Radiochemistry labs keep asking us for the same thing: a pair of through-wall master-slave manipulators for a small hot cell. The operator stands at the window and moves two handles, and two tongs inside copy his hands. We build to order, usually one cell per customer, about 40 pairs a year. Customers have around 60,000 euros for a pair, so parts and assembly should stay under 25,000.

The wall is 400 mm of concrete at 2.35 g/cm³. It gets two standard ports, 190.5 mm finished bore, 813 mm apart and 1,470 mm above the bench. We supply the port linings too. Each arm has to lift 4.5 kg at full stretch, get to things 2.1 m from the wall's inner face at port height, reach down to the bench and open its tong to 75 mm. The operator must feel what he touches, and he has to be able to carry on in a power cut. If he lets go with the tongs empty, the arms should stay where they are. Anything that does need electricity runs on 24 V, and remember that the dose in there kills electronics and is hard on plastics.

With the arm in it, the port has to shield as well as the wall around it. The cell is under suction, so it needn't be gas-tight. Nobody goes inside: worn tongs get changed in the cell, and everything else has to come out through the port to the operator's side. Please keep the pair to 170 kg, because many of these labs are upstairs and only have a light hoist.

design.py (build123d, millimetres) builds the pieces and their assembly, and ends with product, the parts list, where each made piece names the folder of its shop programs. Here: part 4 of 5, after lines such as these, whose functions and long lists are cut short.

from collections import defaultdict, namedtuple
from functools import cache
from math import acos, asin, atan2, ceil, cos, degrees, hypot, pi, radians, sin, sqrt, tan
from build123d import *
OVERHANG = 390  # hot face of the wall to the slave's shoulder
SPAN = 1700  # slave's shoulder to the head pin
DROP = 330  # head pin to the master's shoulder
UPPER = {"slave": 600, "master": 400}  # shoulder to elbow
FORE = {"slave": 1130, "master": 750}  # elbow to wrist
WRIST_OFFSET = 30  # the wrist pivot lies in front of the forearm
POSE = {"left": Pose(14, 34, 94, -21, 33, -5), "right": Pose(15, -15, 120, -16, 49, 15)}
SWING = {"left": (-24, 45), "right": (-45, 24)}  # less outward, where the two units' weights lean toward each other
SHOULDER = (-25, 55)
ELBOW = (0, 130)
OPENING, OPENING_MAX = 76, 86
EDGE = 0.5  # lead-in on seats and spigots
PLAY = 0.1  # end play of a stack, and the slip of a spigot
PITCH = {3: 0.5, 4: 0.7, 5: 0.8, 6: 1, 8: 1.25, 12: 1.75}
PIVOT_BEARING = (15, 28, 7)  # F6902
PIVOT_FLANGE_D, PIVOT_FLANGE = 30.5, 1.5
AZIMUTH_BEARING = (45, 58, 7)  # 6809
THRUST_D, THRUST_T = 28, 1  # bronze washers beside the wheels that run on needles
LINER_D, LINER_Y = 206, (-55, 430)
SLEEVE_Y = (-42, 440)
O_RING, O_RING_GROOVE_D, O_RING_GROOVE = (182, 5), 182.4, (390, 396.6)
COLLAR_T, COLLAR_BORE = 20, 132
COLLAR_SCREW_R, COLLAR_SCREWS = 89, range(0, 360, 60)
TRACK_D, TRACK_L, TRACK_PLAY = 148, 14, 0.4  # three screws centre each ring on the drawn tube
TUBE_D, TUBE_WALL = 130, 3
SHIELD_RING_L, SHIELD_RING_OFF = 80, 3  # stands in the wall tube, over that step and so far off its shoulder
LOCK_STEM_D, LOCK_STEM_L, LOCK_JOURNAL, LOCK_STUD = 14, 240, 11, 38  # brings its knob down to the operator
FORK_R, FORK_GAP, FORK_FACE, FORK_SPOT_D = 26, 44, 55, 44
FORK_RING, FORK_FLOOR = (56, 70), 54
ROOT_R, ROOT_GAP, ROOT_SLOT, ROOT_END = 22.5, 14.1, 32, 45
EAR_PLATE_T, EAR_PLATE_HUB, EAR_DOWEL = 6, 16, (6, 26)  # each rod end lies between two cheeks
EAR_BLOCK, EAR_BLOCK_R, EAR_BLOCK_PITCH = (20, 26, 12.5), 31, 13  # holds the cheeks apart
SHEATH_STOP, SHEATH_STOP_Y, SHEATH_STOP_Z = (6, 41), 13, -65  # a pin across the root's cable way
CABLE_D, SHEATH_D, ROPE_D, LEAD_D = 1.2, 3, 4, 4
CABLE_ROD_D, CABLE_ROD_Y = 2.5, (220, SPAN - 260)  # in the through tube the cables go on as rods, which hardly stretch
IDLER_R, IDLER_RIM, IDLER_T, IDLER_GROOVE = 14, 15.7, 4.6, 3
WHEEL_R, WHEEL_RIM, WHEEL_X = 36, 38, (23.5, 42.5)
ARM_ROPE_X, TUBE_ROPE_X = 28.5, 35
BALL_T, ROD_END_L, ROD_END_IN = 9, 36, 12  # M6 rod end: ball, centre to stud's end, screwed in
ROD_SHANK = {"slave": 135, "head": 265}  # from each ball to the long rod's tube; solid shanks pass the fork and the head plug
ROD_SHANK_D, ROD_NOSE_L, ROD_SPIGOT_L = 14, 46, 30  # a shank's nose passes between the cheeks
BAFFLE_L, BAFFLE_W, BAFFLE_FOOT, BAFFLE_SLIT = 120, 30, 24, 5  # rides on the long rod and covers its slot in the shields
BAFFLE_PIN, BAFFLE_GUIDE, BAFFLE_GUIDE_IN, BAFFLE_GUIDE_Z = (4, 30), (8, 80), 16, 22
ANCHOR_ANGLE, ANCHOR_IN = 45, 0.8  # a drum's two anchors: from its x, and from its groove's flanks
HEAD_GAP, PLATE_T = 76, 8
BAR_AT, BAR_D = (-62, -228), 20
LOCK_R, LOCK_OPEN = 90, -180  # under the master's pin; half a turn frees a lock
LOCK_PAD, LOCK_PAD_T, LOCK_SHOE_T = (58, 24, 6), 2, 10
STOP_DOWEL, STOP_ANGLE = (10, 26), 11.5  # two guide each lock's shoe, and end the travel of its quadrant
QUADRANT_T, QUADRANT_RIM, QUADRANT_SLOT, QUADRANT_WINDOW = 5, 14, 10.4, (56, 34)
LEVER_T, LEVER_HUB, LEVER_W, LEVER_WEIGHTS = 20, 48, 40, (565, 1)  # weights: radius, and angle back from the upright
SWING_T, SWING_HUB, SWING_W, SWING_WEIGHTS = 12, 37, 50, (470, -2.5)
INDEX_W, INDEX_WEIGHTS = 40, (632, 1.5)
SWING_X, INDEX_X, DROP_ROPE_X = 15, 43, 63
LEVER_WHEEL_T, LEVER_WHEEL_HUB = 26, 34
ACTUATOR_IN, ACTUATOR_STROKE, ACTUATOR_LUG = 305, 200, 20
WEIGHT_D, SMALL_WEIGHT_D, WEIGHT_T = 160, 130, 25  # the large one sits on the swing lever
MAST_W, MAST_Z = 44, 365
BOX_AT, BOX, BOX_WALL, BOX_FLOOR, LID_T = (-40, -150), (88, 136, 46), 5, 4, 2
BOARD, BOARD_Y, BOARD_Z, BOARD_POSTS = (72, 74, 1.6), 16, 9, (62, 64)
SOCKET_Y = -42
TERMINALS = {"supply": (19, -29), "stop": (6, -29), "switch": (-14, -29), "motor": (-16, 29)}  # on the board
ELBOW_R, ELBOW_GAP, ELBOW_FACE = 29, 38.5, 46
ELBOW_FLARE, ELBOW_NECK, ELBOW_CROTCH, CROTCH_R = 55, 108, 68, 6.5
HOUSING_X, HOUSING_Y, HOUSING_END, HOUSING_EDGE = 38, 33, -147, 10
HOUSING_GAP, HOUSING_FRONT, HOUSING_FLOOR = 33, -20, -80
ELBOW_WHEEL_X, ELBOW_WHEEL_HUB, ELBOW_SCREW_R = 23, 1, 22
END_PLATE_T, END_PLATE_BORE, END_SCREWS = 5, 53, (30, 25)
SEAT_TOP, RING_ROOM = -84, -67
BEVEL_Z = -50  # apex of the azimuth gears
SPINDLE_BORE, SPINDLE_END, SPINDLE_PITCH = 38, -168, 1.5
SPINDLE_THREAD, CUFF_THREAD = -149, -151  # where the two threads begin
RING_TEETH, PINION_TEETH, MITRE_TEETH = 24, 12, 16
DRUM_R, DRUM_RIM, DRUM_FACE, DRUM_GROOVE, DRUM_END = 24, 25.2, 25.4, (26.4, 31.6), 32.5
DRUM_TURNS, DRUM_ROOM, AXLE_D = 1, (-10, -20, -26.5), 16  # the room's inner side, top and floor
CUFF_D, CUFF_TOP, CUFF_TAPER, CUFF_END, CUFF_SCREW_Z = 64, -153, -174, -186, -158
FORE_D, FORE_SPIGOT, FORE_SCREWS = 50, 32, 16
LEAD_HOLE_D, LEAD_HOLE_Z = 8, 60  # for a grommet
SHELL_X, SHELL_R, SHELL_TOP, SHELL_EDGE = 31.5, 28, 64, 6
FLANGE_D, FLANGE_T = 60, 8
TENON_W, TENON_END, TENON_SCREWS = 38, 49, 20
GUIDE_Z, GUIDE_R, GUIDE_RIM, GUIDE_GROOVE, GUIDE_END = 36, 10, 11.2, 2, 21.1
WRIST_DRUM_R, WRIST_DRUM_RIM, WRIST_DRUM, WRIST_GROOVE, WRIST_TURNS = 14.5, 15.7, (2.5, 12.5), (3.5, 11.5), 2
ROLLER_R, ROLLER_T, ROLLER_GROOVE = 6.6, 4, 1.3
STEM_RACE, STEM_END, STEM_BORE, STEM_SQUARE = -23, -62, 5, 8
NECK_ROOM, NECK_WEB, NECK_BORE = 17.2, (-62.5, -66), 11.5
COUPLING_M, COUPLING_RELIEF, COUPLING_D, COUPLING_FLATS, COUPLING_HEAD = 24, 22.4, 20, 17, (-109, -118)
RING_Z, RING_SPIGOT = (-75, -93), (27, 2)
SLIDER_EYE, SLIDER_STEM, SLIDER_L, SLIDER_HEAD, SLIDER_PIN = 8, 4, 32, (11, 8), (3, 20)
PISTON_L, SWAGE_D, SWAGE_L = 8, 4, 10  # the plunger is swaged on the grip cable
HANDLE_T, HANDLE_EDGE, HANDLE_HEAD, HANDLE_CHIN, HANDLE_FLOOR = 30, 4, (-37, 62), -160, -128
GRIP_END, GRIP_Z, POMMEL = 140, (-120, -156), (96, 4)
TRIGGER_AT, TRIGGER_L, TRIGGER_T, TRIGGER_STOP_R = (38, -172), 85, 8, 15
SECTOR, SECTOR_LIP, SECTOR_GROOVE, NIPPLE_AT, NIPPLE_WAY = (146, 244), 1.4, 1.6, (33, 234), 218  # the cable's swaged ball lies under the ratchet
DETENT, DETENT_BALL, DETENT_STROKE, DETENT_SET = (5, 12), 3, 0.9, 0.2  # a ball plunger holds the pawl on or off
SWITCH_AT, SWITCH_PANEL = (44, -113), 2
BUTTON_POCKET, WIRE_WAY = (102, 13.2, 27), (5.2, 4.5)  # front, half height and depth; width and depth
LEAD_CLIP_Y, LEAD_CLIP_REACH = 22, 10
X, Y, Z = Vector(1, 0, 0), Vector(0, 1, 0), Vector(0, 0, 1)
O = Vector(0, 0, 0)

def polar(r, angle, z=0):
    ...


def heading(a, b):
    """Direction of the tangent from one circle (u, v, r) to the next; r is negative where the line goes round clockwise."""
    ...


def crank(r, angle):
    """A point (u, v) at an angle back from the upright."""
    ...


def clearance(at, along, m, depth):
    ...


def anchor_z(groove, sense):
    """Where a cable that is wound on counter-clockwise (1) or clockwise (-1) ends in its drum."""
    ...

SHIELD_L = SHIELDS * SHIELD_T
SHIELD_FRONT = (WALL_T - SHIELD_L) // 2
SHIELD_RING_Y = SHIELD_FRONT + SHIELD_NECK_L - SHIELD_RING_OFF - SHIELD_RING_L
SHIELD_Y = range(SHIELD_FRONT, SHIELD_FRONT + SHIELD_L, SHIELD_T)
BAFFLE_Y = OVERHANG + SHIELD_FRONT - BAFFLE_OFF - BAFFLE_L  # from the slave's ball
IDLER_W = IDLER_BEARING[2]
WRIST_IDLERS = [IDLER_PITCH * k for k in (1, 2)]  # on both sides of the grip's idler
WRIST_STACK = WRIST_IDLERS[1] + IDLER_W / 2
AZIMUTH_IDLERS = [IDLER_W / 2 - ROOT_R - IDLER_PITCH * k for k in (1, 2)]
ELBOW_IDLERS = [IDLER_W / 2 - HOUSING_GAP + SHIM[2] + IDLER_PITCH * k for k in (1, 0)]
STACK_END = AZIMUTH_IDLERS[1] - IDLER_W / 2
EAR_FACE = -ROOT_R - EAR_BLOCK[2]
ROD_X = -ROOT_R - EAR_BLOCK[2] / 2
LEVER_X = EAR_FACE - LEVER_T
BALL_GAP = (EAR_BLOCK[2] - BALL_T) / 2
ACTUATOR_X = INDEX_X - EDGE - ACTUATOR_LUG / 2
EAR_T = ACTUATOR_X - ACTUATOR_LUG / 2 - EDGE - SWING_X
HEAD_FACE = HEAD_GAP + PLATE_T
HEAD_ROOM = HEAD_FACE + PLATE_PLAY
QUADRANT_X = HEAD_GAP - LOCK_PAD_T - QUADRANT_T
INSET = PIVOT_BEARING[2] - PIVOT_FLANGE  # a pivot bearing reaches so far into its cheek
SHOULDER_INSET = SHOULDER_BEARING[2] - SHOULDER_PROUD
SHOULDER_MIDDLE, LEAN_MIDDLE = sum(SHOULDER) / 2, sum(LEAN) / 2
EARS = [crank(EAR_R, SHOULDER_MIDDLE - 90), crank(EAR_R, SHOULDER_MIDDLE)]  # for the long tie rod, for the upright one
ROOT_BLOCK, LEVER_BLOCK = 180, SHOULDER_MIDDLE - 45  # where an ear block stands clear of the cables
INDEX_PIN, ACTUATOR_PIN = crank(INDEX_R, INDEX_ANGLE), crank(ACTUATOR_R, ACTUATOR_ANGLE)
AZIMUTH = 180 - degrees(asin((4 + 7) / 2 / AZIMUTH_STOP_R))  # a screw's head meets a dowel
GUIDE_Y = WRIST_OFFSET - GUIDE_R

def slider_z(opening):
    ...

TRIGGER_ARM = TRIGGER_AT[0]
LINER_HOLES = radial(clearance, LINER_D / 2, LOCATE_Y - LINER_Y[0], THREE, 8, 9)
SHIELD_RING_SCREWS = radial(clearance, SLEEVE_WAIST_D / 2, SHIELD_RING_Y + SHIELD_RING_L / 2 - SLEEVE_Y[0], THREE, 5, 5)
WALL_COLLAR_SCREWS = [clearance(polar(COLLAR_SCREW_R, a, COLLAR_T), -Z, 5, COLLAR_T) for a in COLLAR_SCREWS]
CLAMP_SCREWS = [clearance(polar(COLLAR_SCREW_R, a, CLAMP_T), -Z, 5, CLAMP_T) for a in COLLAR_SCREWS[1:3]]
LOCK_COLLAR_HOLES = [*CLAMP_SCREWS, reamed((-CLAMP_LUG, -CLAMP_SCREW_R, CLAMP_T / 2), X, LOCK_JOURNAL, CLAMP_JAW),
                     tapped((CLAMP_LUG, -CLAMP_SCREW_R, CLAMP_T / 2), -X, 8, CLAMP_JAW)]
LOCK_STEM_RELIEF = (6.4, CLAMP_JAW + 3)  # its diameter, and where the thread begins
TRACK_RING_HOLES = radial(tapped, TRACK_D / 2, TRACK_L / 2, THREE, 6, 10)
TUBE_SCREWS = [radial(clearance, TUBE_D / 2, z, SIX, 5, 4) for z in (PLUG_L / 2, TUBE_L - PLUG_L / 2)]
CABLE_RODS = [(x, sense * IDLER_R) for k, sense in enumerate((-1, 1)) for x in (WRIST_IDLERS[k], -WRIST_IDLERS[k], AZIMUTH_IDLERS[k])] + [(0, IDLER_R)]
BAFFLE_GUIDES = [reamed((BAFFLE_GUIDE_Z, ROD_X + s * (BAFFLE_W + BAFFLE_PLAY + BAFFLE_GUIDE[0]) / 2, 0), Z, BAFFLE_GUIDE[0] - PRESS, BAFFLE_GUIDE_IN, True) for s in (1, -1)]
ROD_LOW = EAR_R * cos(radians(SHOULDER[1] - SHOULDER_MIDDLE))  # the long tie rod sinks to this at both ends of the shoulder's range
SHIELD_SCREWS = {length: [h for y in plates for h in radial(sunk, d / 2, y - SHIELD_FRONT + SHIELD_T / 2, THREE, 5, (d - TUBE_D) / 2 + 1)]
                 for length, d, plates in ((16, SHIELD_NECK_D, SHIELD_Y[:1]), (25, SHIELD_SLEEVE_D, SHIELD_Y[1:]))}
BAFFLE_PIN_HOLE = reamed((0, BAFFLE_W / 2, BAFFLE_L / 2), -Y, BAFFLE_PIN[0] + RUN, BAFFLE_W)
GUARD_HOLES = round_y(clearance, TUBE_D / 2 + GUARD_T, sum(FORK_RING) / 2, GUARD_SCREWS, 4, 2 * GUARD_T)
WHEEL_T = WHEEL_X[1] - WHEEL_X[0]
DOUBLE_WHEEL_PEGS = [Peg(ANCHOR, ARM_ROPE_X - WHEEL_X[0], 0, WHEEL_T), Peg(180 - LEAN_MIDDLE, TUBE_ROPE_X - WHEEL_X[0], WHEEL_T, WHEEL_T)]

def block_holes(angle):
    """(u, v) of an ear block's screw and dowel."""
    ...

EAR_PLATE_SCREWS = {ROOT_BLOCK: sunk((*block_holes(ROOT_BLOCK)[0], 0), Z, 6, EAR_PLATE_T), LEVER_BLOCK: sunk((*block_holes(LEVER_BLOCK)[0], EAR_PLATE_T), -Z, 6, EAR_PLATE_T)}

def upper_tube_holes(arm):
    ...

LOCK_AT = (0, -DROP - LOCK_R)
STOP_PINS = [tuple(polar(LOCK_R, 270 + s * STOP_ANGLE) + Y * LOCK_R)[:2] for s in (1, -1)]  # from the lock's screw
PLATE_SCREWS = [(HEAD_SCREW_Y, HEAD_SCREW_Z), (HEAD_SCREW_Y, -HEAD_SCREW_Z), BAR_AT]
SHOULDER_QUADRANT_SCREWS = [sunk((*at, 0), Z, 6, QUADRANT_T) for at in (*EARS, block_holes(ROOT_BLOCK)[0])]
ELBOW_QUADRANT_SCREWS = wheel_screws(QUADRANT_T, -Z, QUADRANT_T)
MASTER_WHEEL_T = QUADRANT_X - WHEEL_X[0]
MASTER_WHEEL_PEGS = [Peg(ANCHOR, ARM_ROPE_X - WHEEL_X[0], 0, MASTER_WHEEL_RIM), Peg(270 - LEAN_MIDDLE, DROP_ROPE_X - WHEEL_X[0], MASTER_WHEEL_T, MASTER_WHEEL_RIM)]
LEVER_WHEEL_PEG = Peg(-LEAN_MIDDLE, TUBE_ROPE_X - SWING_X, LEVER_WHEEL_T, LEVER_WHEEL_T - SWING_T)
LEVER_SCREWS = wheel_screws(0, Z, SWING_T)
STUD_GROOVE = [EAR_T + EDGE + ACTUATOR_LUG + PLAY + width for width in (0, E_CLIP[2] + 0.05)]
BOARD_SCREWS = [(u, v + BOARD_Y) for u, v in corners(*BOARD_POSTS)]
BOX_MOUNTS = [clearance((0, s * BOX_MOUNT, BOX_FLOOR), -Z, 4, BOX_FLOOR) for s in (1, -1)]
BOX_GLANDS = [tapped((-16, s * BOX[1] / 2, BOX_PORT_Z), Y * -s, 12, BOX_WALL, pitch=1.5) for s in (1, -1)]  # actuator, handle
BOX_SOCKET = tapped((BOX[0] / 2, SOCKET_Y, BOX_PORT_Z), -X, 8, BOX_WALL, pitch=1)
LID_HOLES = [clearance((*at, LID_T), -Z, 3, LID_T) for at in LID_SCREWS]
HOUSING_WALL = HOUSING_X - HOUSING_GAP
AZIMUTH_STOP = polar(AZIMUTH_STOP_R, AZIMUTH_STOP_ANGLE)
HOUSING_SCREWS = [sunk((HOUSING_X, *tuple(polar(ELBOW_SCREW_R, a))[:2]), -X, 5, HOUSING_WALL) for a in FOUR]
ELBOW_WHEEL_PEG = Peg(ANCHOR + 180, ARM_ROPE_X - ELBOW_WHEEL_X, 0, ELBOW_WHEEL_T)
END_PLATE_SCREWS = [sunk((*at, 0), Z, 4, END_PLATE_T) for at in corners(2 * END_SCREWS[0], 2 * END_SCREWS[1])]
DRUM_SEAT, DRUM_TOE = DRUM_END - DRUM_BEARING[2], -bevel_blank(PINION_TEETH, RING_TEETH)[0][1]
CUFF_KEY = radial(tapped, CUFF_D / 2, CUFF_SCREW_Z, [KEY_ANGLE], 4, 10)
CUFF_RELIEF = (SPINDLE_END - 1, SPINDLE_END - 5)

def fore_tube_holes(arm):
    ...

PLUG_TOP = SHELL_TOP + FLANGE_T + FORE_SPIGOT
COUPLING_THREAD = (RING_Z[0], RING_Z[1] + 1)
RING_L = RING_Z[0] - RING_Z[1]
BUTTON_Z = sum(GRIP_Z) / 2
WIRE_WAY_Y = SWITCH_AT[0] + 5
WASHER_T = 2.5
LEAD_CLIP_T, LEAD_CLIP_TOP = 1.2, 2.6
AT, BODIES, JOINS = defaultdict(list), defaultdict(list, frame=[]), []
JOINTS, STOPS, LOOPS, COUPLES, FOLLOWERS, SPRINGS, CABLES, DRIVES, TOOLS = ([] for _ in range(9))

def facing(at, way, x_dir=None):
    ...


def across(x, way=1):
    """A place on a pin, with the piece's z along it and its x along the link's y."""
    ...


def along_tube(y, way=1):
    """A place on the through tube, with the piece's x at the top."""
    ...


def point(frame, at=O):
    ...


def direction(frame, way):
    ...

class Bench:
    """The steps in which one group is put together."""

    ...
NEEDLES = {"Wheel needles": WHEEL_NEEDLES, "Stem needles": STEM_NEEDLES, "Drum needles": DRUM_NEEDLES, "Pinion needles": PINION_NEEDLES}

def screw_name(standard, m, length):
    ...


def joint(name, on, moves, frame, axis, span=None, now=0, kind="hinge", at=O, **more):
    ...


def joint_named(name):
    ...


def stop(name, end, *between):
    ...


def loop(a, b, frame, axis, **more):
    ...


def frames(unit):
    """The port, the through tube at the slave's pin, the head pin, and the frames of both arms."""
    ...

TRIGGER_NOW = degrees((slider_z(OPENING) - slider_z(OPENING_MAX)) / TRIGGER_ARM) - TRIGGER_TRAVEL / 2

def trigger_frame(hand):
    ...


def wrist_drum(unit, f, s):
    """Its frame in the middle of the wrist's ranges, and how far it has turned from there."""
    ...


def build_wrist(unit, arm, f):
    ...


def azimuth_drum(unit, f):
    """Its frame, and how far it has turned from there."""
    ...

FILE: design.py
def build_arm(unit, arm, f):
    """From the root to the hand, without the shoulder pin."""
    pose, name = POSE[unit], f"{unit} {arm}"
    upper, elbow, fore, drum = f"{name} upper arm", f"{name} elbow", f"{name} forearm", f"{name} drum"
    by_hand = {"holds_by": "hand"} if arm == "master" else {}
    case, pinion, spindle, gear, (mount, turn) = Bench(), Bench(), Bench(), Bench(), azimuth_drum(unit, f)
    housing = case.put("Elbow housing", elbow, f.elbow)
    axle = pinion.put("Drum axle", elbow, mount * Pos(0, 0, -HOUSING_GAP))
    small = gear.put("Azimuth drum", drum, mount * Rot(0, 0, turn))
    gear.bearing("Drum bearing", elbow, drum, mount * facing(Z * -DRUM_SEAT, -Z), small, axle)
    gear.needles("Drum needles", elbow, drum, mount * Pos(0, 0, -DRUM_TOE), small)
    pinion.add(gear, f.elbow, X * 15)
    case.add(pinion, f.elbow, X * (HOUSING_WALL + EDGE), Y * 60)
    JOINS.append([axle, housing, "press"])
    ring = spindle.put("Spindle", fore, f.fore * Pos(0, 0, BEVEL_Z))
    spindle.bearing("Azimuth bearing", fore, elbow, f.elbow * facing(Z * SEAT_TOP, -Z), travel=90)
    spindle.put("Spindle spacer", fore, f.fore * Pos(0, 0, HOUSING_END + AZIMUTH_BEARING[2]), Z * -80)
    spindle.put("Bearing spacer", elbow, f.elbow * Pos(0, 0, HOUSING_END + AZIMUTH_BEARING[2]), Z * -80)
    spindle.bearing("Azimuth bearing", fore, elbow, f.elbow * facing(Z * (HOUSING_END + AZIMUTH_BEARING[2]), -Z), travel=30)
    case.add(spindle, f.elbow, Z * -95)
    post = case.dowel(4, 20, elbow, f.elbow * facing(AZIMUTH_STOP + Z * (HOUSING_END + 5.5), -Z), housing, travel=8)
    plate = f.elbow * Pos(0, 0, HOUSING_END - END_PLATE_T)
    case.put("End plate", elbow, plate, Z * -28)
    case.screws("ISO10642", 4, 12, elbow, plate, END_PLATE_SCREWS)
    case.put("Cuff", fore, f.fore, Z * -25)
    key, = case.screws("ISO4762", 4, 12, fore, f.fore, CUFF_KEY)
    pegged, at = Bench(), f.elbow * across(ELBOW_WHEEL_X)
    wheel = pegged.put("Elbow wheel", elbow, at)
    pegged.pegs(elbow, at, wheel, ELBOW_WHEEL_PEG)
    case.add(pegged, at, X * 75)
    case.screws("ISO10642", 5, 12, elbow, f.elbow, HOUSING_SCREWS)
    case.idlers(elbow, f.elbow, ELBOW_IDLERS, X * 55, shims=(-1,))
    case.spacer(elbow, f.elbow, ELBOW_IDLERS[0] + IDLER_W / 2, -WRIST_STACK, X * 55)
    case.wrist_idlers(elbow, f.elbow, X * 55, shims=(), sheath=True)
    case.spacer(elbow, f.elbow, WRIST_STACK, ELBOW_WHEEL_X - ELBOW_WHEEL_HUB, X * 55)

    bench, top = Bench(), Bench()
    fork = bench.put("Elbow fork", upper, f.lower)
    bench.add(case, f.lower, Z * -70)
    pin = bench.put("Elbow pin", elbow, f.elbow * across(0), Z * 105)
    for s in (1, -1):
        x0, x1 = sorted((s * HOUSING_X, s * (ELBOW_FACE - INSET)))
        bench.spacer(elbow, f.elbow, x0, x1, Z * s * 15)
        bench.bearing("Pivot bearing", elbow, upper, f.lower * across(s * (ELBOW_FACE - INSET), s), fork)
        bench.circlip(elbow, f.elbow, ELBOW_FACE, s, pin, PIVOT_FLANGE)
    at = f.lower * Pos(0, 0, ELBOW_NECK)
    bench.put(f"{arm.title()} upper tube", upper, at, Z * 45)
    root = top.put("Root", upper, f.upper)
    top.put("Sheath stop", upper, f.upper * facing(Z * SHEATH_STOP_Z, Y * SHEATH_SIDE[arm], -Z), Z * 42, press=[root])
    bench.add(top, f.upper, Z * 45)
    bench.screws("ISO7380", 4, 8, upper, at, upper_tube_holes(arm))
    at = f.fore * Pos(0, 0, SHELL_TOP + FLANGE_T - FORE[arm])
    tube = bench.put(f"{arm.title()} forearm tube", fore, at, Z * -35)
    for hole in fore_tube_holes(arm)[8:]:
        bench.put("Grommet", fore, at * facing(hole.at + hole.along * 0.4, -hole.along), Z * 8, snap=tube)

    after = {"after": {**unlocked(unit), f"{unit} index": 0, f"{unit} master shoulder": -pose.shoulder}} if arm == "master" else {}
    joint(elbow, upper, elbow, f.lower, X, ELBOW, pose.elbow, **after)
    joint(f"{name} azimuth", elbow, fore, f.elbow, Z, (-AZIMUTH, AZIMUTH), pose.azimuth, at=Z * (SEAT_TOP + HOUSING_END) / 2, **by_hand)
    joint(drum, elbow, drum, f.elbow, -X, at=(-DRUM_FACE, 0, BEVEL_Z))
    COUPLES.append({"follows": drum, "drive": f"{name} azimuth", "ratio": RING_TEETH / PINION_TEETH, "between": [small, ring]})
    for end in (0, 1):
        stop(elbow, end, housing, fork)
        stop(f"{name} azimuth", end, key, post)
    bench.add(build_wrist(unit, arm, f), f.fore, Z * -35)
    bench.screws("ISO7380", 4, 6, fore, at, fore_tube_holes(arm)[:8])
    return bench, wheel, root


SHEATH_SIDE = {"master": 1, "slave": -1}


def build_wheel(piece, body, pin_body, at, thickness, *pegs):
    """A rope wheel on two needle bearings."""
    bench = Bench()
    wheel = bench.put(piece, body, at)
    for z, way in ((0, -Z), (thickness, Z)):
        bench.needles("Wheel needles", pin_body, body, at * facing(Z * z, way), wheel)
    bench.pegs(body, at, wheel, *pegs)
    return bench, wheel


def build_tie_rod(piece, centres, body, ends, at):
    """at: the first ball, with the rod along z and the balls' bores along x."""
    bench, start = Bench(), ROD_END_L - ROD_END_IN
    rod = bench.put(piece, body, at * Pos(0, 0, ROD_SHANK["slave"] if centres == SPAN else start))
    if centres == SPAN:
        for shank, z, way in (("Slave rod shank", start, Z), ("Head rod shank", SPAN - start, -Z)):
            bench.put(shank, body, at * facing(Z * z, way), Z * -(ROD_SPIGOT_L + 1), weld=rod)
        on = at * Pos(0, 0, BAFFLE_Y) * Rot(0, 0, -90)
        bench.put("Baffle", body, on, Z * -(BAFFLE_Y + BAFFLE_L))
        bench.dowel(*BAFFLE_PIN, body, on * facing(BAFFLE_PIN_HOLE.at, BAFFLE_PIN_HOLE.along), rod)
    for end, ball_body in zip((at * facing(O, -Z, Y), at * facing(Z * centres, Z, Y)), ends):
        unit = Bench()
        unit.step([unit.place("Rod end", body, end), unit.place("Rod end ball", ball_body, end)], end, Z)
        unit.put("Jam nut", body, end * Pos(0, 0, -start), Z * -16)
        bench.add(unit, end, Z * (ROD_END_IN + 1))
    return bench


def ear_dowel(bench, body, frame, at, holder, on_root, way=1):
    """Through both cheeks; way: the side that it is driven from."""
    left, aside = EAR_FACE - EAR_PLATE_T if on_root else EAR_PLATE_T - ROOT_R - EAR_DOWEL[1], [Vector(at)] * (on_root and way > 0)
    bench.put("Dowel {}x{}".format(*EAR_DOWEL), body, frame * Pos(0, *at) * across(left), Z * way * (EAR_DOWEL[1] + 1), *aside, press=[holder])


def ear_block(bench, body, frame, angle, holder):
    on_root = angle == ROOT_BLOCK
    bench.put("Ear block", body, frame * across(EAR_FACE) * Rot(0, 0, -angle) * Pos(0, EAR_BLOCK_R), X * 25 if on_root else Y * 30)
    ear_dowel(bench, body, frame, block_holes(angle)[1], holder, on_root, -1 if on_root else 1)


def ball_pin(bench, body, frame, at, holder, on_root):
    """Holds a rod end's ball between two cheeks."""
    for x in (EAR_FACE, -ROOT_R - BALL_GAP):
        bench.put("Ball spacer", body, frame * Pos(0, *at) * across(x + PLAY / 4), Vector(at).normalized() * 20)
    ear_dowel(bench, body, frame, at, holder, on_root)


def weights(bench, body, at, x0, x1, places, bolt, way, washers=(), piece="Weight"):
    """Discs beside a lever from x0 to x1. way: the side of the bolt's head; washers: the sides that have one."""
    for x in places:
        bench.put(piece, body, at * across(x), Z * (15 if x >= x1 else -15))
    faces = {-1: min(x0, *places), 1: max(x1, max(places) + WEIGHT_T)}
    for s in washers:
        bench.put("Washer M12", body, at * across(faces[s], s), Z * 5)
        faces[s] += s * WASHER_T
    bench.put(f"Bolt M12x{bolt}", body, at * across(faces[way], way), Z * (bolt + 1))
    bench.put("Lock nut M12", body, at * across(faces[-way], -way), Z * 25)


def mast(bench, body, head, s, places, bolt):
    """On the head plate of one side, with that plate's screws; its weights balance the swing."""
    loaded, (x0, x1) = Bench(), sorted((s * HEAD_FACE, s * (HEAD_FACE + PLATE_T)))
    loaded.put("Mast", body, head * across(x0))
    weights(loaded, body, head * Pos(0, 0, MAST_Z), x0, x1, places, bolt, s, (-1,), "Small weight")
    bench.add(loaded, head, X * s * 10)
    for place in PLATE_SCREWS:
        bench.put(screw_name("ISO4762", 8, 30), body, head * Pos(0, *place) * across(s * (HEAD_FACE + PLATE_T * (place != BAR_AT)), s), Z * 31)


def lock(name, on, at, seated, axis, squeezed):
    """A screw whose shoulder bears at z = 0. seated: the two pieces that meet there; squeezed: the two that then hold the axis."""
    joint(name, on, name, at, -Z, (LOCK_OPEN, 0), kind="screw", at=Z * -25, pitch=PITCH[8])
    stop(name, 1, *seated)
    joint_named(axis)["holds_by"] = list(squeezed)


def caliper(bench, unit, axis, head, s, plate, sector):
    """Pad and shoe on both sides of a quadrant, on two dowels through a head plate; s: the plate's side."""
    body, name, at = f"{unit} tube", f"{unit} {axis.split()[-1]} lock", head * Pos(0, *LOCK_AT)
    bench.put("Lock pad", body, at * across(min(s * HEAD_GAP, s * (HEAD_GAP - LOCK_PAD_T))), Y * -40)
    shoe = bench.put("Lock shoe", body, at * across(min(s * QUADRANT_X, s * (QUADRANT_X - LOCK_SHOE_T))), Y * -40)
    pins = [bench.dowel(*STOP_DOWEL, body, at * Pos(0, *place) * across(s * (HEAD_FACE - STOP_DOWEL[1]), s), plate) for place in STOP_PINS]
    knob = bench.put("Lock knob M8x30", name, at * across(s * HEAD_FACE, s), Z * 31)
    lock(name, body, at * across(s * HEAD_FACE, s), (knob, plate), f"{unit} {axis}", (shoe, sector))
    return pins


def unlocked(unit, *axes):
    return {f"{unit} {axis} lock": LOCK_OPEN for axis in axes or ("shoulder", "elbow")}


def build_box(body, at):
    bench = Bench()
    bench.put("Control box", body, at)
    for hole in BOX_GLANDS:
        bench.put("Gland", body, at * facing(hole.at, -hole.along), Z * 10)
    bench.put("Supply socket", body, at * facing(BOX_SOCKET.at, -BOX_SOCKET.along), Z * 15)
    return bench


ACTUATOR_REACH = Vector(0, *INDEX_PIN) - Vector(0, *ACTUATOR_PIN)


def actuator_frame(unit, head):
    lean = Rot(POSE[unit].shoulder + POSE[unit].elbow - 90, 0, 0)
    return head * lean * facing((ACTUATOR_X, *ACTUATOR_PIN), ACTUATOR_REACH, ACTUATOR_REACH.cross(X))

def build_unit(unit):
    pose, (port, tube, head, arms) = POSE[unit], frames(unit)
    slave, master, swing = arms["slave"], arms["master"], f"{unit} tube"
    lever, lifter, index = f"{unit} shoulder lever", f"{unit} swing lever", f"{unit} index lever"
    slave_upper, master_upper, slave_wheel, master_wheel = (f"{unit} {n}" for n in ("slave upper arm", "master upper arm", "slave wheel", "master wheel"))
    upright = Rot(pose.shoulder + pose.elbow - 90, 0, 0)  # the forearms' lean
    first, second = head * Rot(pose.shoulder - 90, 0, 0), head * upright
    other = next(u for u in POSE if u != unit)
    joint(f"{unit} swing", "frame", swing, port, -Y, SWING[unit], pose.swing, at=Y * sum(SLEEVE_Y) / 2,
          after={**unlocked(unit, "swing"), **unlocked(other, "swing"), f"{other} swing": SWING[other][other == "right"] - POSE[other].swing})
    # The elbow's quadrant ends the lean of the master's forearm; within it, shoulder and elbow combine freely.
    joint(f"{unit} master shoulder", swing, master_upper, master.shoulder, X, SHOULDER, pose.shoulder,
          after={**unlocked(unit), f"{unit} index": 0, f"{unit} master elbow": 90 - SHOULDER_MIDDLE - pose.elbow})
    joint(f"{unit} shoulder", swing, lever, head, X)
    joint(f"{unit} slave shoulder", swing, slave_upper, tube, X)

    # the wall tube and what turns in it
    bench, core_tube = Bench(), Bench()
    bench.put("Wall tube", "frame", port * along_tube(SLEEVE_Y[0]))
    bench.put("Port O-ring", "frame", port * along_tube(sum(O_RING_GROOVE) / 2), Z * 55)
    bench.put("Shield ring", "frame", port * along_tube(SHIELD_RING_Y), Z * (SLEEVE_Y[0] - SHIELD_RING_Y - SHIELD_RING_L - 1))
    bench.screws("ISO7380", 5, 10, "frame", port * along_tube(SLEEVE_Y[0]), SHIELD_RING_SCREWS)
    at = tube * along_tube(FORK_RING[1])
    through = core_tube.put("Through tube", swing, at)
    for y in SHIELD_Y[:0:-1]:
        core_tube.put("Shield", swing, tube * along_tube(OVERHANG + y), Z * -(OVERHANG + y))
    guides, stack = Bench(), tube * along_tube(OVERHANG + SHIELD_FRONT)
    front = guides.put("Shield", swing, stack)
    for hole in BAFFLE_GUIDES:  # they keep the baffle upright
        guides.dowel(*BAFFLE_GUIDE, swing, stack * facing(hole.at + hole.along * hole.depth, -hole.along), front, travel=hole.depth + 1)
    core_tube.add(guides, stack, Z * -(OVERHANG + SHIELD_FRONT))
    core_tube.put("Shield sleeve", swing, stack, Z * -(OVERHANG + SHIELD_FRONT + SHIELD_L))
    for length, holes in SHIELD_SCREWS.items():
        core_tube.screws("ISO10642", 5, length, swing, stack, holes)
    bench.add(core_tube, at, Z * 900)
    for y, way in ((SLEEVE_Y[0], -1), (SLEEVE_Y[1], 1)):
        fixed, turning = port * along_tube(y, way), tube * along_tube(OVERHANG + y, way)
        track = Bench()
        ring = track.put("Track ring", swing, turning)
        track.bearing("Tube bearing", swing, "frame", fixed * facing(O, -Z), shaft=ring)
        bench.add(track, fixed, Z * (300 if way < 0 else 700))
        key, = bench.screws("ISO4762", 6, 12, swing, turning, TRACK_RING_HOLES[:1])
        bench.screws("ISO4026", 6, 8, swing, turning, TRACK_RING_HOLES[1:], (TRACK_D - TUBE_D) / 2 - 8)
        hand = "AB"[(unit == "right") == (way < 0)]  # a unit's two collars face opposite ways
        collar = bench.put(f"Wall collar {hand}", "frame", fixed, Z * (300 if way < 0 else 700))
        bench.screws("ISO7380", 5, 30, "frame", fixed, [h for h, a in zip(WALL_COLLAR_SCREWS, COLLAR_SCREWS) if way < 0 or a not in COLLAR_SCREWS[1:3]])
    for end in (0, 1):
        stop(f"{unit} swing", end, key, collar)
    clamp = bench.put("Lock collar", "frame", fixed * Pos(0, 0, COLLAR_T), Z * 700)
    bench.screws("ISO7380", 5, 50, "frame", fixed * Pos(0, 0, COLLAR_T), CLAMP_SCREWS)
    cartridge, bench = bench, Bench()
    bench.put("Liner", "frame", port * along_tube(LINER_Y[0]))
    bench.add(cartridge, port, Y * 800)
    bench.screws("ISO7380", 8, 20, "frame", port * along_tube(LINER_Y[0]), LINER_HOLES)
    screw, name, under = Bench(), f"{unit} swing lock", fixed * Pos(0, 0, COLLAR_T) * facing(LOCK_COLLAR_HOLES[2].at, -X)
    stem = screw.put("Lock stem", name, under)
    screw.put("Lock knob M8x30", name, under * Pos(0, 0, LOCK_STEM_L), Z * 31, glue=stem)
    bench.add(screw, under, Z * (LOCK_STUD + 1))
    lock(name, "frame", under, (stem, clamp), f"{unit} swing", (clamp, through))
    bench.put("Head plug", swing, head, Y * 35)
    for x, z in CABLE_RODS[:-1]:  # each wrist and azimuth cable is tensioned at its rod's end, which the handle brings out of the head plug
        bench.put("Turnbuckle", swing, tube * Pos(x, 0, z) * along_tube(CABLE_ROD_Y[1] + 20), Z * 120)
    bench.screws("ISO7380", 5, 10, swing, at, TUBE_SCREWS[1])

    # the head, stacked from its left plate
    left = bench.put("Head plate", swing, head * across(-HEAD_FACE), Z * -20)
    bench.put("Cross bar", swing, head * Pos(0, *BAR_AT) * across(0))
    mast(bench, swing, head, -1, [-HEAD_FACE], 60)
    for frame, body in ((head, lever), (master.shoulder, master_upper)):
        bench.bearing("Shoulder bearing", body, swing, frame * across(SHOULDER_INSET - HEAD_FACE, -1), left)
    pins = [bench.put("Head pin", lever, first * across(0), Z * 15)]
    bench.circlip(lever, first, HEAD_ROOM, -1, pins[0])
    bench.spacer(lever, first, SHOULDER_INSET - HEAD_FACE, LEVER_X, Z * 170)
    arm = bench.put("Shoulder lever", lever, first * across(LEVER_X), Z * 150)
    ear_block(bench, lever, first, LEVER_BLOCK, arm)
    bench.spacer(lever, first, EAR_FACE, STACK_END, Z * 130)
    bench.idlers(lever, first, AZIMUTH_IDLERS, Z * 125)
    bench.put("Ear plate", lever, first * across(-ROOT_R), Z * 115)
    bench.screws("ISO10642", 6, 30, lever, first * across(-ROOT_R), [EAR_PLATE_SCREWS[LEVER_BLOCK]])

    group, master_elbow_wheel, master_root = build_arm(unit, "master", master)
    group.wrist_idlers(master_upper, master.upper, Y * 45, shims=(-1, 1))
    group.idlers(master_upper, master.upper, AZIMUTH_IDLERS, X * 45)
    group.spacer(master_upper, master.upper, EAR_FACE, STACK_END, X * 45)
    ear_block(group, master_upper, master.upper, ROOT_BLOCK, master_root)
    at = master.upper * across(-QUADRANT_X)
    group.put("Quadrant hub", master_upper, at, Z * -10)
    shoulder_sector = group.put("Shoulder quadrant", master_upper, at * Pos(0, 0, -QUADRANT_T), Z * -10)
    group.screws("ISO10642", 6, 16, master_upper, at * Pos(0, 0, -QUADRANT_T), SHOULDER_QUADRANT_SCREWS[:2])
    group.screws("ISO10642", 6, 60, master_upper, at * Pos(0, 0, -QUADRANT_T), SHOULDER_QUADRANT_SCREWS[2:])
    pins.append(group.put("Head pin", master_upper, master.upper * across(0), Z * 165))
    group.spacer(master_upper, master.upper, SHOULDER_INSET - HEAD_FACE, -QUADRANT_X, Z * -25)
    bench.add(group, head, X * 15, Z * -150)
    bench.circlip(master_upper, master.upper, HEAD_ROOM, -1, pins[1])
    for end, post in enumerate(caliper(bench, unit, "master shoulder", head, -1, left, shoulder_sector)):
        stop(f"{unit} master shoulder", end, shoulder_sector, post)

    # the tie rods of the shoulders
    long_rod, short_rod = f"{unit} long rod", f"{unit} upright rod"
    ball = [f * Pos(ROD_X, *ear) * Rot(90 - pose.shoulder, 0, 0) for f, ear in ((slave.upper, EARS[0]), (master.upper, EARS[1]))]
    sink = ROD_LOW + 3.4 - (tube.inverse() * ball[0]).position.Z
    bench.add(build_tie_rod("Long tie rod", SPAN, long_rod, (slave_upper, lever), ball[0] * facing(O, Y, X)), tube, Y * -100, Z * sink, Y * -SPAN)
    fork = bench.put("Shoulder fork", swing, tube, Y * -140)  # after the long rod, whose baffle can't pass it
    bench.screws("ISO7380", 5, 10, swing, tube * along_tube(FORK_RING[1]), TUBE_SCREWS[0])
    bench.add(build_tie_rod("Short tie rod", DROP, short_rod, (master_upper, lever), ball[1]), tube, Y * 40)
    for ear in EARS:
        ball_pin(bench, lever, first, ear, arm, False)
    ball_pin(bench, master_upper, master.upper, EARS[1], master_root, True)
    joint(short_rod, master_upper, short_rod, ball[1], X, kind="ball")
    joint(long_rod, slave_upper, long_rod, ball[0], X, kind="ball")
    loop(short_rod, lever, first * Pos(ROD_X, *EARS[1]), X, type="ball")
    loop(long_rod, lever, first * Pos(ROD_X, *EARS[0]), X, type="ball")
    bench.spacer(lever, first, EAR_PLATE_T - ROOT_R, -WRIST_STACK, Z * 110)
    bench.wrist_idlers(lever, first, Z * 105)

    # the master's wheel, with the elbow's quadrant
    bench.thrust_washer(master_upper, master.upper, ROOT_R, Z * 70)
    at = master.shoulder * upright * across(WHEEL_X[0])
    group, driven = build_wheel("Master wheel", master_wheel, master_upper, at, MASTER_WHEEL_T, *MASTER_WHEEL_PEGS)
    elbow_sector = group.put("Elbow quadrant", master_wheel, at * Pos(0, 0, MASTER_WHEEL_T), Z * 5)
    group.screws("ISO10642", 5, 16, master_wheel, at * Pos(0, 0, MASTER_WHEEL_T), ELBOW_QUADRANT_SCREWS)
    bench.add(group, head, X * 70)
    joint(master_wheel, master_upper, master_wheel, master.upper, X, at=X * (WHEEL_X[0] + MASTER_WHEEL_T / 2))
    rope = bench.rope("Master rope", master_upper, master.upper * across(ARM_ROPE_X))
    COUPLES.append({"follows": master_wheel, "drive": f"{unit} master elbow", "between": [driven, master_elbow_wheel], "belt": rope})

    # the swing lever, the index lever and the actuator between them
    wheels, beams = {}, {}
    for body, piece, x, turn, (radius, angle), s in ((lifter, "Swing lever", SWING_X, 0, SWING_WEIGHTS, -1), (index, "Index lever", INDEX_X, 90, INDEX_WEIGHTS, 1)):
        for k in range(1 + (body == index), 0, -1):
            bench.thrust_washer(lever, first, x - k * THRUST_T, Z * 80)
        at = second * across(x)
        group, wheels[body] = build_wheel("Lever wheel", body, lever, at * Rot(0, 0, turn), LEVER_WHEEL_T, LEVER_WHEEL_PEG)
        beams[body] = group.put(piece, body, at, Z * -13)
        group.screws("ISO10642", 5, 25, body, at, LEVER_SCREWS)
        weight, bolt = ("Small weight", 60) if body == index else ("Weight", 55)  # the shorter bolt passes the shoulder lever
        weights(group, body, second * Pos(0, *crank(radius, angle)), x, x + (SWING_T if s > 0 else EAR_T), [x + SWING_T if s > 0 else x - WEIGHT_T], bolt, -s, (-s,), weight)
        bench.add(group, head, X * 80)
        joint(body, lever, body, head, X, at=X * (x + LEVER_WHEEL_T / 2))
    for body, frame in ((lever, first), (master_upper, master.upper)):
        bench.thrust_washer(body, frame, QUADRANT_X, Z * 25)
        bench.spacer(body, frame, QUADRANT_X + THRUST_T, HEAD_FACE - SHOULDER_INSET, Z * 25)
    rope = bench.rope("Drop rope", swing, head * across(DROP_ROPE_X))
    COUPLES.append({"follows": index, "drive": master_wheel, "between": [wheels[index], driven], "belt": rope})

    case, ram = f"{unit} actuator", f"{unit} actuator rod"
    at, out = actuator_frame(unit, head), ACTUATOR_REACH.length - ACTUATOR_IN
    parts = [bench.place("Actuator housing", case, at), bench.place("Actuator motor", case, at), bench.place("Actuator rod", ram, at * Pos(0, 0, out))]
    bench.step(parts, at, X * -60)
    for body, place, x, way in ((lifter, ACTUATOR_PIN, SWING_X, 1), (index, INDEX_PIN, INDEX_X + EAR_T, -1)):
        on = second * Pos(0, *place) * across(x, way)
        stud = bench.put("Actuator stud", body, on, Z * -36, press=[beams[body]])
        bench.put("E-clip", body, on * Pos(0, 0, STUD_GROOVE[0]), Y * 10, snap=stud)
    joint(case, lifter, case, at, Y)
    joint(f"{unit} index", case, ram, at, Z, (0, ACTUATOR_STROKE), out, "slide", Z * (ACTUATOR_IN - 30),
          after={**unlocked(unit), f"{unit} master shoulder": -pose.shoulder, f"{unit} master elbow": 95 - pose.elbow})
    loop(ram, index, second * Pos(ACTUATOR_X, *INDEX_PIN), X)
    DRIVES.append({"joint": f"{unit} index", "by": [parts[0], parts[2]], "rated": 1500, "peak": 1500, "speed": 6, "brake": True})

    # the slave arm
    group, slave_elbow_wheel, slave_root = build_arm(unit, "slave", slave)
    ear_block(group, slave_upper, slave.upper, ROOT_BLOCK, slave_root)
    at = slave.upper * across(EAR_FACE - EAR_PLATE_T)
    group.put("Ear plate", slave_upper, at, Z * -10)
    group.screws("ISO10642", 6, 25, slave_upper, at, [EAR_PLATE_SCREWS[ROOT_BLOCK]])
    bench.add(group, tube, Y * -80)
    ball_pin(bench, slave_upper, slave.upper, EARS[0], slave_root, True)
    bench.wrist_idlers(slave_upper, slave.upper, Y * 25, X * -60, shims=(-1, 1))
    bench.idlers(slave_upper, slave.upper, AZIMUTH_IDLERS, X * 60)
    for x0, x1 in ((EAR_FACE, STACK_END), (SHOULDER_INSET - FORK_FACE, EAR_FACE - EAR_PLATE_T), (ROOT_R, WHEEL_X[0])):
        bench.spacer(slave_upper, slave.upper, x0, x1, Z * -30 if x0 < -FORK_GAP else X * 60)
    group, at = Bench(), tube * upright * across(WHEEL_X[0])
    shoulder_wheel = group.put("Double wheel", slave_wheel, at)
    for z, way in ((PIVOT_BEARING[2], -Z), (WHEEL_T - PIVOT_BEARING[2], Z)):
        group.bearing("Pivot bearing", slave_upper, slave_wheel, at * facing(Z * z, way), shoulder_wheel)
        if z < WHEEL_T / 2:
            group.spacer(slave_upper, slave.upper, WHEEL_X[0] + z, WHEEL_X[1] - z, Z * 15)
    group.pegs(slave_wheel, at, shoulder_wheel, *DOUBLE_WHEEL_PEGS)
    bench.add(group, tube, Z * 90)
    bench.spacer(slave_upper, slave.upper, WHEEL_X[1], FORK_FACE - SHOULDER_INSET, Z * 30)
    pin = bench.put("Shoulder pin", slave_upper, slave.upper * across(0), Z * 130)
    for s in (1, -1):
        bench.bearing("Shoulder bearing", slave_upper, swing, tube * across(s * (FORK_FACE - SHOULDER_INSET), s), fork)
        bench.circlip(slave_upper, slave.upper, FORK_FACE, s, pin)
    joint(slave_wheel, slave_upper, slave_wheel, slave.upper, X, at=X * sum(WHEEL_X) / 2)
    rope = bench.rope("Tube rope", swing, tube * across(TUBE_ROPE_X) * Rot(0, 0, 90))
    COUPLES.append({"follows": slave_wheel, "drive": lifter, "between": [shoulder_wheel, wheels[lifter]], "belt": rope})
    rope = bench.rope("Slave rope", slave_upper, slave.upper * across(ARM_ROPE_X))
    COUPLES.append({"follows": f"{unit} slave elbow", "drive": slave_wheel, "between": [slave_elbow_wheel, shoulder_wheel], "belt": rope})
    bench.put("Guard", swing, tube, Z * 20)
    bench.screws("ISO7380", 4, 8, swing, tube, GUARD_HOLES)
    bench.put("Turnbuckle", swing, head * Pos(0, IDLER_R, -DROP / 2), Y * 6)  # the grip cable's, between the head's pins
    # Indexing also shifts the slave's elevation by 0.33 of the index angle and its azimuth by 0.29 of it,
    # and elevation moves the grip cable by a few millimetres, which the trigger's overtravel takes up
    for motion in ("azimuth", "elevation", "twist"):
        COUPLES.append({"follows": f"{unit} slave {motion}", "drive": f"{unit} master {motion}", "ratio": 1, "cable": True})
    COUPLES.append({"follows": f"{unit} grip", "drive": f"{unit} trigger", "ratio": radians(TRIGGER_ARM), "cable": True})

    # the right plate, with its mast, the elbow's lock and the box, and the shoulder's weights
    right = bench.put("Head plate", swing, head * across(HEAD_GAP), Z * 20)
    for frame, body, pin in ((first, lever, pins[0]), (master.upper, master_upper, pins[1])):
        bench.bearing("Shoulder bearing", body, swing, frame * across(HEAD_FACE - SHOULDER_INSET), right)
        bench.circlip(body, frame, HEAD_ROOM, 1, pin)
    mast(bench, swing, head, 1, [HEAD_FACE + PLATE_T + WEIGHT_T * k for k in (0, 1)], 80)
    caliper(bench, unit, "master elbow", head, 1, right, elbow_sector)
    at = head * Pos(0, *BOX_AT) * across(HEAD_FACE)
    bench.add(build_box(swing, at), at, Z * 10)
    bench.screws("ISO7380", 4, 12, swing, at, BOX_MOUNTS)
    bench.put("Relay board", swing, at * Pos(0, BOARD_Y, BOARD_Z), Z * 45)
    bench.screws("ISO7380", 3, 6, swing, at, [clearance((*place, BOARD_Z + BOARD[2]), -Z, 3, BOARD[2]) for place in BOARD_SCREWS])
    bench.put("Lid", swing, at * Pos(0, 0, BOX[2]), Z * 10)
    bench.screws("ISO7380", 3, 8, swing, at * Pos(0, 0, BOX[2]), LID_HOLES)
    weights(bench, lever, first * Pos(0, *crank(*LEVER_WEIGHTS)), LEVER_X, EAR_FACE, [LEVER_X - WEIGHT_T * k for k in (1, 2, 3)], 120, 1, (1, -1), "Small weight")
    return bench


# ================================================================ cables
# A station of a cable: its body, (x, y, z) in the run's frame, the radius that it goes round (negative: clockwise, 0: a point),
# the least angle that it wraps, how far it moves along the pin, and the body that it leaves on.
Station = namedtuple("Station", "body at r least shift then", defaults=(0, 0, 0, None))


def run(frame, stations, last_wrap=0):
    """Points and directions of a cable that is drawn taut from station to station."""
    circles = [(s.at[1], s.at[2], s.r) for s in stations]
    ways = [heading(a, b) for a, b in zip(circles, circles[1:])]
    out = []
    for s, start, end in zip(stations, ways[:1] + ways, ways + ways[-1:]):
        sense = 1 if s.r > 0 else -1
        wrap = last_wrap if s is stations[-1] else ((end - start) * sense - s.least) % 360 + s.least
        count = ceil(wrap / 50) if s.r and wrap > 5 else 0
        for k in range(count + 1):
            share = k / count if count else 0.5
            angle = start + sense * wrap * share if s.r else start + ((end - start + 180) % 360 - 180) / 2
            at, way = polar(s.r, angle - 90), polar(1, angle)
            place = (s.at[0] + s.shift * (share - 0.5), s.at[1] + at.X, s.at[2] + at.Y)
            out.append([s.then if s.then and share > 0.5 else s.body, point(frame, place), direction(frame, Vector(0, way.X, way.Y))])
    return out


def backwards(points):
    return [[body, at, [-v for v in way]] for body, at, way in points[::-1]]


def wound(body, drum, r, groove, sense, turns, lead=0):
    """A cable from where it meets a drum to its anchor. sense: 1 if it is wound on counter-clockwise; lead: its slant as it comes."""
    mount, turn = drum
    wrap = 360 * turns + 90 + lead - ANCHOR_ANGLE + sense * turn
    count = ceil(wrap / 50)
    return [[body, point(mount, polar(r, angle, anchor_z(groove, sense) - sense * CABLE_D * (wrap - gone) / 360)), direction(mount, polar(sense, angle + 90))]
            for gone in (wrap * k / count for k in range(count + 1)) for angle in [sense * (gone - 90 - lead)]]


def lay_cables(unit):
    _, tube, head, arms = frames(unit)
    slave, master = arms["slave"], arms["master"]
    bodies = [f"{unit} {n}" for n in ("master elbow", "master upper arm", "tube", "tube", "slave upper arm", "slave elbow")]
    pins = [master.elbow, master.shoulder, head, tube, slave.elbow]

    def seen(frame, at):
        return tuple((tube.inverse() * frame * Pos(at)).position)

    def over_pins(x, senses, least=(0, 0, 0, 180, 0), at_elbows=None):
        """From the master's elbow to the slave's, with the two ends of the cable's rod."""
        places = [x if at_elbows is None or 0 < k < 4 else at_elbows for k in range(5)]
        round_pins = [Station(a, seen(pin, X * u), s * IDLER_R, n, CABLE_D + 0.2, b) for pin, u, s, n, a, b in zip(pins, places, senses, least, bodies, bodies[1:])]
        return [*round_pins[:3], *[Station(f"{unit} tube", (x, y, senses[2] * IDLER_R)) for y in CABLE_ROD_Y[::-1]], *round_pins[3:]]

    def in_spindle(arm, x, y):
        return [Station(f"{unit} {arm} elbow", seen(arms[arm].elbow, (x, y, z))) for z in (BEVEL_Z, CUFF_END - FORE_SPIGOT)]

    def in_plug(arm, x, y, z=PLUG_TOP + 5):
        return [[f"{unit} {arm} forearm", point(arms[arm].wrist, (x, WRIST_OFFSET + y, z)), direction(arms[arm].wrist, -Z)]]

    def cable(d, finish, through):
        CABLES.append({"d": d, "finish": finish, "through": through})

    # A loop's two strands go round every pin in opposite senses, so that its length is the same in every pose.
    for sense, k in ((-1, 0), (1, 1)):
        sides = {"master": sense, "slave": -sense}
        for s in (1, -1):
            x = s * WRIST_IDLERS[k]
            ends = {arm: in_plug(arm, s * sum(WRIST_GROOVE) / 2, side * WRIST_DRUM_R) + wound(
                f"{unit} {arm} pinion {s:+}", wrist_drum(unit, arms[arm], s), WRIST_DRUM_R, WRIST_GROOVE, s * side, WRIST_TURNS) for arm, side in sides.items()}
            middle = run(tube, [*in_spindle("master", x, sense * IDLER_R)[::-1], *over_pins(x, [sense] * 5), *in_spindle("slave", x, -sense * IDLER_R)])
            cable(CABLE_D, "stainless steel", backwards(ends["master"]) + middle + ends["slave"])
        slant = degrees(asin((IDLER_R - DRUM_R) / BEVEL_Z))
        ends = {arm: wound(f"{unit} {arm} drum", azimuth_drum(unit, arms[arm]), DRUM_R, DRUM_GROOVE, -side, DRUM_TURNS, slant) for arm, side in sides.items()}
        first, last = (Station(points[0][0], seen(Pos(), points[0][1])) for points in ends.values())
        # The azimuth drum is larger than the idlers, so both strands go right round each elbow's idler, and stay on it when the arm is straight.
        middle = run(tube, [first, *over_pins(AZIMUTH_IDLERS[k], [sense] * 5, (180, 0, 0, 180, 180), at_elbows=ELBOW_IDLERS[k]), last])
        cable(CABLE_D, "stainless steel", backwards(ends["master"]) + middle[1:-1] + ends["slave"])
    for x, z in CABLE_RODS:
        cable(CABLE_ROD_D, "stainless steel", [[f"{unit} tube", point(tube, (x, y, z)), direction(tube, Y)] for y in CABLE_ROD_Y])

    # The grip cable runs bare over the three shoulder pins, whose turns cancel, and in a sheath from each root to its wrist.
    rings = over_pins(0, (-1, 1, 1, 1, 1), (-60, 0, 0, 180, -60))
    seats = {arm: Station(f"{unit} {arm} upper arm", seen(arms[arm].upper, (0, side * SHEATH_STOP_Y, SHEATH_STOP_Z - 1))) for arm, side in SHEATH_SIDE.items()}
    sheaths = {"master": backwards(run(tube, [*in_spindle("master", 0, -IDLER_R)[::-1], rings[0], seats["master"]])),
               "slave": run(tube, [seats["slave"], rings[-1], *in_spindle("slave", 0, -IDLER_R)])}
    ends, pivot = {}, trigger_frame(master.hand)
    for arm, f in arms.items():
        s, local = 1 if POSE[unit].elevation < 43 else -1, lambda at: tuple((f.wrist.inverse() * f.yoke * Pos(at)).position)
        sheaths[arm] += in_plug(arm, 0, 0) + in_plug(arm, 0, 0, SHELL_TOP - 6)
        cable(SHEATH_D, "black plastic", sheaths[arm])
        ends[arm] = sheaths[arm] + run(f.wrist, [
            Station(f"{unit} {arm} forearm", (0, WRIST_OFFSET, TENON_END)), Station(f"{unit} {arm} forearm", (0, GUIDE_Y, GUIDE_Z), -GUIDE_R),
            Station(f"{unit} {arm} yoke", local(Y * s * ROLLER_R), s * ROLLER_R), Station(f"{unit} {arm} yoke", local(Z * STEM_END)), Station(f"{unit} {arm} hand", local(Z * NECK_WEB[1]))])
    ends["slave"].append([f"{unit} slider", point(slave.hand, Z * (slider_z(OPENING) + SLIDER_L + PISTON_L + 1)), direction(slave.hand, -Z)])
    on_sector = [(polar(TRIGGER_ARM, a), polar(1, a + 90)) for a in (180 - TRIGGER_NOW, NIPPLE_WAY)] + [(polar(*NIPPLE_AT), polar(1, NIPPLE_AT[1] + 105))]
    ends["master"] += [[f"{unit} trigger", point(pivot, at + Z * (TRIGGER_T - SECTOR_GROOVE / 2)), direction(pivot, way)] for at, way in on_sector]
    cable(CABLE_D, "stainless steel", backwards(ends["master"]) + run(tube, [seats["master"], *rings[1:-1], seats["slave"]])[1:-1] + ends["slave"])

    # The leads, all on the operator's side.
    def lead(body, frame, *points):
        return [[f"{unit} {body}", point(frame, at), direction(frame, Vector(way).normalized())] for at, way in points]

    def terminal(name, pole=0):
        u, v = TERMINALS[name]
        return Vector(u + pole * 5.08, v + BOARD_Y + (5 if v > 0 else -5), BOARD_Z + BOARD[2] + 4)

    box, (upper, lower), hole = head * Pos(0, *BOX_AT) * across(HEAD_FACE), [h.at for h in BOX_GLANDS], SHELL_TOP + FLANGE_T + LEAD_HOLE_Z
    cable(LEAD_D, "grey plastic", [
        *lead("master hand", master.hand, ((1, *SWITCH_AT), X), ((HANDLE_T / 2, SWITCH_AT[0] - 7, SWITCH_AT[1]), (1, -1, 0)),
              *[((HANDLE_T / 2 + LEAD_CLIP_T + LEAD_D / 2, LEAD_CLIP_Y + end, SWITCH_AT[1]), -Y) for end in (5, -5)], ((45, -8, -100), (1, 1, 3))),
        *lead("master forearm", master.wrist, ((60, 75, 40), Z), ((12, 90, hole - 12), (-1, -1, 1)), ((0, WRIST_OFFSET + FORE_D / 2, hole), -Y), ((0, WRIST_OFFSET + 4, hole + 25), Z)),
        *lead("master elbow", master.elbow, ((0, 4, CUFF_END - FORE_SPIGOT), Z), ((12, 0, -78), Z), ((15, -26, -52), -Y), ((45, -62, -50), X), ((125, -10, -30), (1, 2, 0.5))),
        *lead("tube", box, (lower + Vector(0, -170, 45), Y), (lower - Y * 30, Y), (lower + Y * 10, Y), (terminal("switch"), Y))])
    cable(LEAD_D, "black plastic", [
        *lead("tube", box, (terminal("motor"), (0, 1, 1)), (upper - Y * 6, Y), (upper + Y * 26, Y)), *lead("tube", head, ((105, -72, 10), Z), ((85, -55, 120), (-1, 1, 1))),
        *lead("actuator", actuator_frame(unit, head), ((-45, -20, 260), -Z), ((-68, 0, 110), -Z), ((-68, 0, -5), -Z), ((-51, 0, -22), X), ((-34, 0, 3), Z))])
    for pole, colour in ((-0.5, "red"), (0.5, "black")):
        cable(1.5, f"{colour} plastic", lead("tube", box, (BOX_SOCKET.at + Vector(-13, 4 * pole, 0), -X), (Vector(21 + 4 * pole, SOCKET_Y + 8, 20), (0, 1, -1)), (terminal("supply", pole), Y)))
        # Two of the lead's cores go on to the stop button, and to their terminal on the board.
        way, tab = HANDLE_T / 2 - WIRE_WAY[1] / 2 + 1.6 * pole, Vector(0, GRIP_END - 34, BUTTON_Z - 13.3 * pole)
        cable(1.2, "red plastic", lead("master hand", master.hand, ((7 + 5 * pole, SWITCH_AT[0] - 1.5 - 2 * pole, SWITCH_AT[1]), Y), ((way, WIRE_WAY_Y, SWITCH_AT[1] - 8), -Z), ((way, WIRE_WAY_Y, BUTTON_Z + 8), -Z),
                                       ((way, WIRE_WAY_Y + 8, BUTTON_Z), Y), ((way, BUTTON_POCKET[0], BUTTON_Z), Y), (tab, -X)))
        cable(1.2, "red plastic", lead("tube", box, (lower + Vector(5 * pole, 12, 0), Y), (terminal("stop", pole) + Vector(0, -10, 2), Y), (terminal("stop", pole), Y)))


# ================================================================ product
def made(material, finish):
    return {"material": material, "finish": finish}


ALLOY, STRONG_ALLOY, STAINLESS, HARD = "aluminium 6061-T6", "aluminium 7075-T6", "stainless steel 303", "stainless steel 420"
GOLD, BLUE, BLACK, SLATE, CLEAR_COAT = (f"{colour} anodised aluminium" for colour in ("#dcc993", "#9fb0bd", "#22262b", "#55566a", "#ece9e0"))
SPACERS = (1, 1.5, 2.5, 3, 4.7, 5, 6.2, 7.2, 8.5, 21.2)

MADE = {
    "Liner": made("stainless steel 304", "polished stainless steel"), "Wall tube": made(ALLOY, BLACK), **{f"Wall collar {hand}": made(ALLOY, BLACK) for hand in "AB"}, "Track ring": made(ALLOY, CLEAR_COAT),
    "Lock collar": made(ALLOY, BLACK), **{piece: made("mild steel S235", "zinc steel") for piece in ("Shield", "Shield sleeve", "Shield ring", "Baffle")},
    "Through tube": made(ALLOY, BLUE), "Shoulder fork": made(ALLOY, GOLD), "Guard": made("aluminium 5052-H32", GOLD),
    **{pin: made(HARD, "stainless steel") for pin in ("Shoulder pin", "Elbow pin", "Actuator stud", "Twist dog", "Ratchet", "Pawl")},
    **{race: made("bearing steel 100Cr6", "nickel plated") for race in ("Head pin", "Drum axle", "Wrist axle", "Yoke")},  # needles run on them
    **{piece: made(STAINLESS, "stainless steel") for piece in ("Trunnion", "Trunnion spacer", "Stem spacer", "Ball spacer", "Slider", "Lock stem", "Sheath stop")},
    **{piece: made("stainless steel 304", "stainless steel") for piece in ("Plunger", "Rope peg", "Shoulder quadrant", "Elbow quadrant")},
    **{gear: made(HARD, "stainless steel") for gear in ("Spindle", "Azimuth drum", "Side bevel", "Output bevel", "Wrist pinion")},
    **{f"Spacer {length:g}": made(ALLOY, "aluminium") for length in SPACERS},
    "Sheath ring": made("acetal (POM)", "white plastic"), "Idler": made(ALLOY, CLEAR_COAT), "Guide pulley": made(ALLOY, CLEAR_COAT), "Wrist drum": made(STRONG_ALLOY, CLEAR_COAT),
    "Spindle spacer": made(ALLOY, "aluminium"),
    **{piece: made("phosphor bronze", "bronze") for piece in ("Roller", "Toggle", "Thrust washer", "Lock pad", "Lock shoe")},
    **{wheel: made(STRONG_ALLOY, BLACK) for wheel in ("Double wheel", "Elbow wheel", "Master wheel", "Lever wheel")},
    **{piece: made(ALLOY, GOLD) for piece in ("Root", "Slave upper tube", "Master upper tube", "Elbow fork", "Elbow housing", "End plate", "Bearing spacer", "Cuff", "Ear plate", "Ear block",
                                               "Slave forearm tube", "Master forearm tube", "Wrist plug", "Head plug", "Head plate", "Cross bar", "Mast", "Quadrant hub")},
    **{piece: made(ALLOY, CLEAR_COAT) for piece in ("Left shell", "Right shell", "Neck", "Shoulder lever", "Swing lever", "Index lever", "Control box")},
    **{piece: made("stainless steel 304", "stainless steel") for piece in ("Long tie rod", "Slave rod shank", "Head rod shank", "Short tie rod")},
    "Weight": made("mild steel S235", "dark grey paint"), "Small weight": made("mild steel S235", "dark grey paint"),
    "Lid": made("aluminium 5052-H32", CLEAR_COAT), "Relay board": made("FR4", "green"), "Lock ring": made("brass C360", "brass"),
    **{piece: made(STRONG_ALLOY, SLATE) for piece in ("Tong half", "Tong back", "Inner link", "Outer link", "Jaw")},
    "Pad": made("rubber EPDM", "dark grey rubber"), "Tong spring": made("stainless steel 304", "stainless steel"),
    "Handle": made(ALLOY, BLACK), "Trigger": made(ALLOY, BLACK), "Handle cover": made("aluminium 5052-H32", BLACK),
}
for name, entry in MADE.items():
    entry["folder"] = name.lower().replace(" ", "_").replace(".", "_")


def thread(male, d, pitch, z0, z1):
    return [{"male": male, "d": d, "pitch": pitch, "from": [0, 0, z0], "to": [0, 0, z1]}]


MADE["Spindle"]["threads"] = thread(True, AZIMUTH_BEARING[0], SPINDLE_PITCH, SPINDLE_THREAD - BEVEL_Z, SPINDLE_END - BEVEL_Z)
MADE["Cuff"]["threads"] = thread(False, AZIMUTH_BEARING[0], SPINDLE_PITCH, CUFF_THREAD, CUFF_RELIEF[0])
MADE["Neck"]["threads"] = thread(True, COUPLING_M, 1, *COUPLING_THREAD)
MADE["Lock ring"]["threads"] = thread(False, COUPLING_M, 1, -RING_SPIGOT[1], RING_L)
MADE["Lock collar"]["threads"] = [{"male": False, "d": h.d, "pitch": h.pitch, "from": list(h.at), "to": list(h.at + h.along * h.depth)} for h in LOCK_COLLAR_HOLES if h.kind == "tap"]
MADE["Lock stem"]["threads"] = thread(True, 8, PITCH[8], -LOCK_STEM_RELIEF[1], -LOCK_STUD)


def bought(name, material, grams, finish=None, **more):
    return {"bought": name, "material": material, "finish": finish or material, "grams": grams, **more}


def rings(kind, name, grams=None):
    return {f"{kind} {ring}": bought(name, "stainless steel", grams * share) if grams else {"bought": name} for ring, share in (("inner", 0.35), ("outer", 0.65))}


ROD_END, ACTUATOR = "rod end M6, male, right-hand, bore 6, 6 kN", "electric linear actuator 24 V, 1500 N, 6 mm/s, stroke 200"
STOP_BUTTON = "emergency stop mushroom switch for a 16 mm hole, latching, 1 NC, 5 A"
DETENT_NAME = "ball plunger M5 x 12, slot, steel, 6 to 12 N"
ROPES = {"Master rope": UPPER["master"], "Slave rope": UPPER["slave"], "Tube rope": SPAN, "Drop rope": DROP}
NEEDLE_GRAMS = {"Wheel needles": 11, "Stem needles": 4.6, "Drum needles": 2.7, "Pinion needles": 2.1}
BOUGHT = {
    **rings("Tube bearing", "thin section bearing 140 x 166 x 13, four-point, 22 kN", 480), **rings("Pivot bearing", "flanged ball bearing F6902-ZZ, 15 x 28 x 7, stainless", 18),
    **rings("Shoulder bearing", "ball bearing 6202-ZZNR C3, 15 x 35 x 11, stainless", 47),
    **rings("Azimuth bearing", "ball bearing 6809-ZZ, 45 x 58 x 7, stainless", 40), **rings("Stem bearing", "BEARING 6800"),
    **rings("Wrist bearing", "BEARING 688"), **rings("Drum bearing", "BEARING 688"), "Idler bearing": {"bought": "BEARING 6802"},
    **{f"{kind} {part}": bought(f"drawn cup needle bearing HK{bore:02}{width:02}, {bore} x {outside} x {width}", material, round(NEEDLE_GRAMS[kind] * share, 2), "bright steel")
       for kind, (bore, outside, width) in NEEDLES.items() for part, material, share in (("outer", "case-hardened sheet steel", 0.55), ("inner", "bearing steel 100Cr6 needles in a steel cage", 0.45))},
    "Shim": bought("shim ring 15 x 21 x 0.5, steel, DIN 988", "steel", 0.67, "bright steel"), "Port O-ring": {"bought": f"ORING {O_RING[0]}x{O_RING[1]}"},
    "Detent": bought(DETENT_NAME, "mild steel", 1.4, "blackened steel", threads=thread(True, DETENT[0], PITCH[5], -DETENT[1], 0)), "Detent ball": bought(DETENT_NAME, "hardened steel", 0.11, "bright steel"),
    "Guide bearing": {"bought": "BEARING 695"}, "E-clip": {"bought": "DIN6799 5", "flexible": True},
    "Turnbuckle": bought("swaged turnbuckle for 1.2 mm cable, 4 x 40, stainless", "stainless steel", 2.5),
    "Circlip 15": bought("shaft circlip DIN 471 15 x 1, groove 14.3 x 1.1", "stainless spring steel", 0.7, "stainless steel", flexible=True),
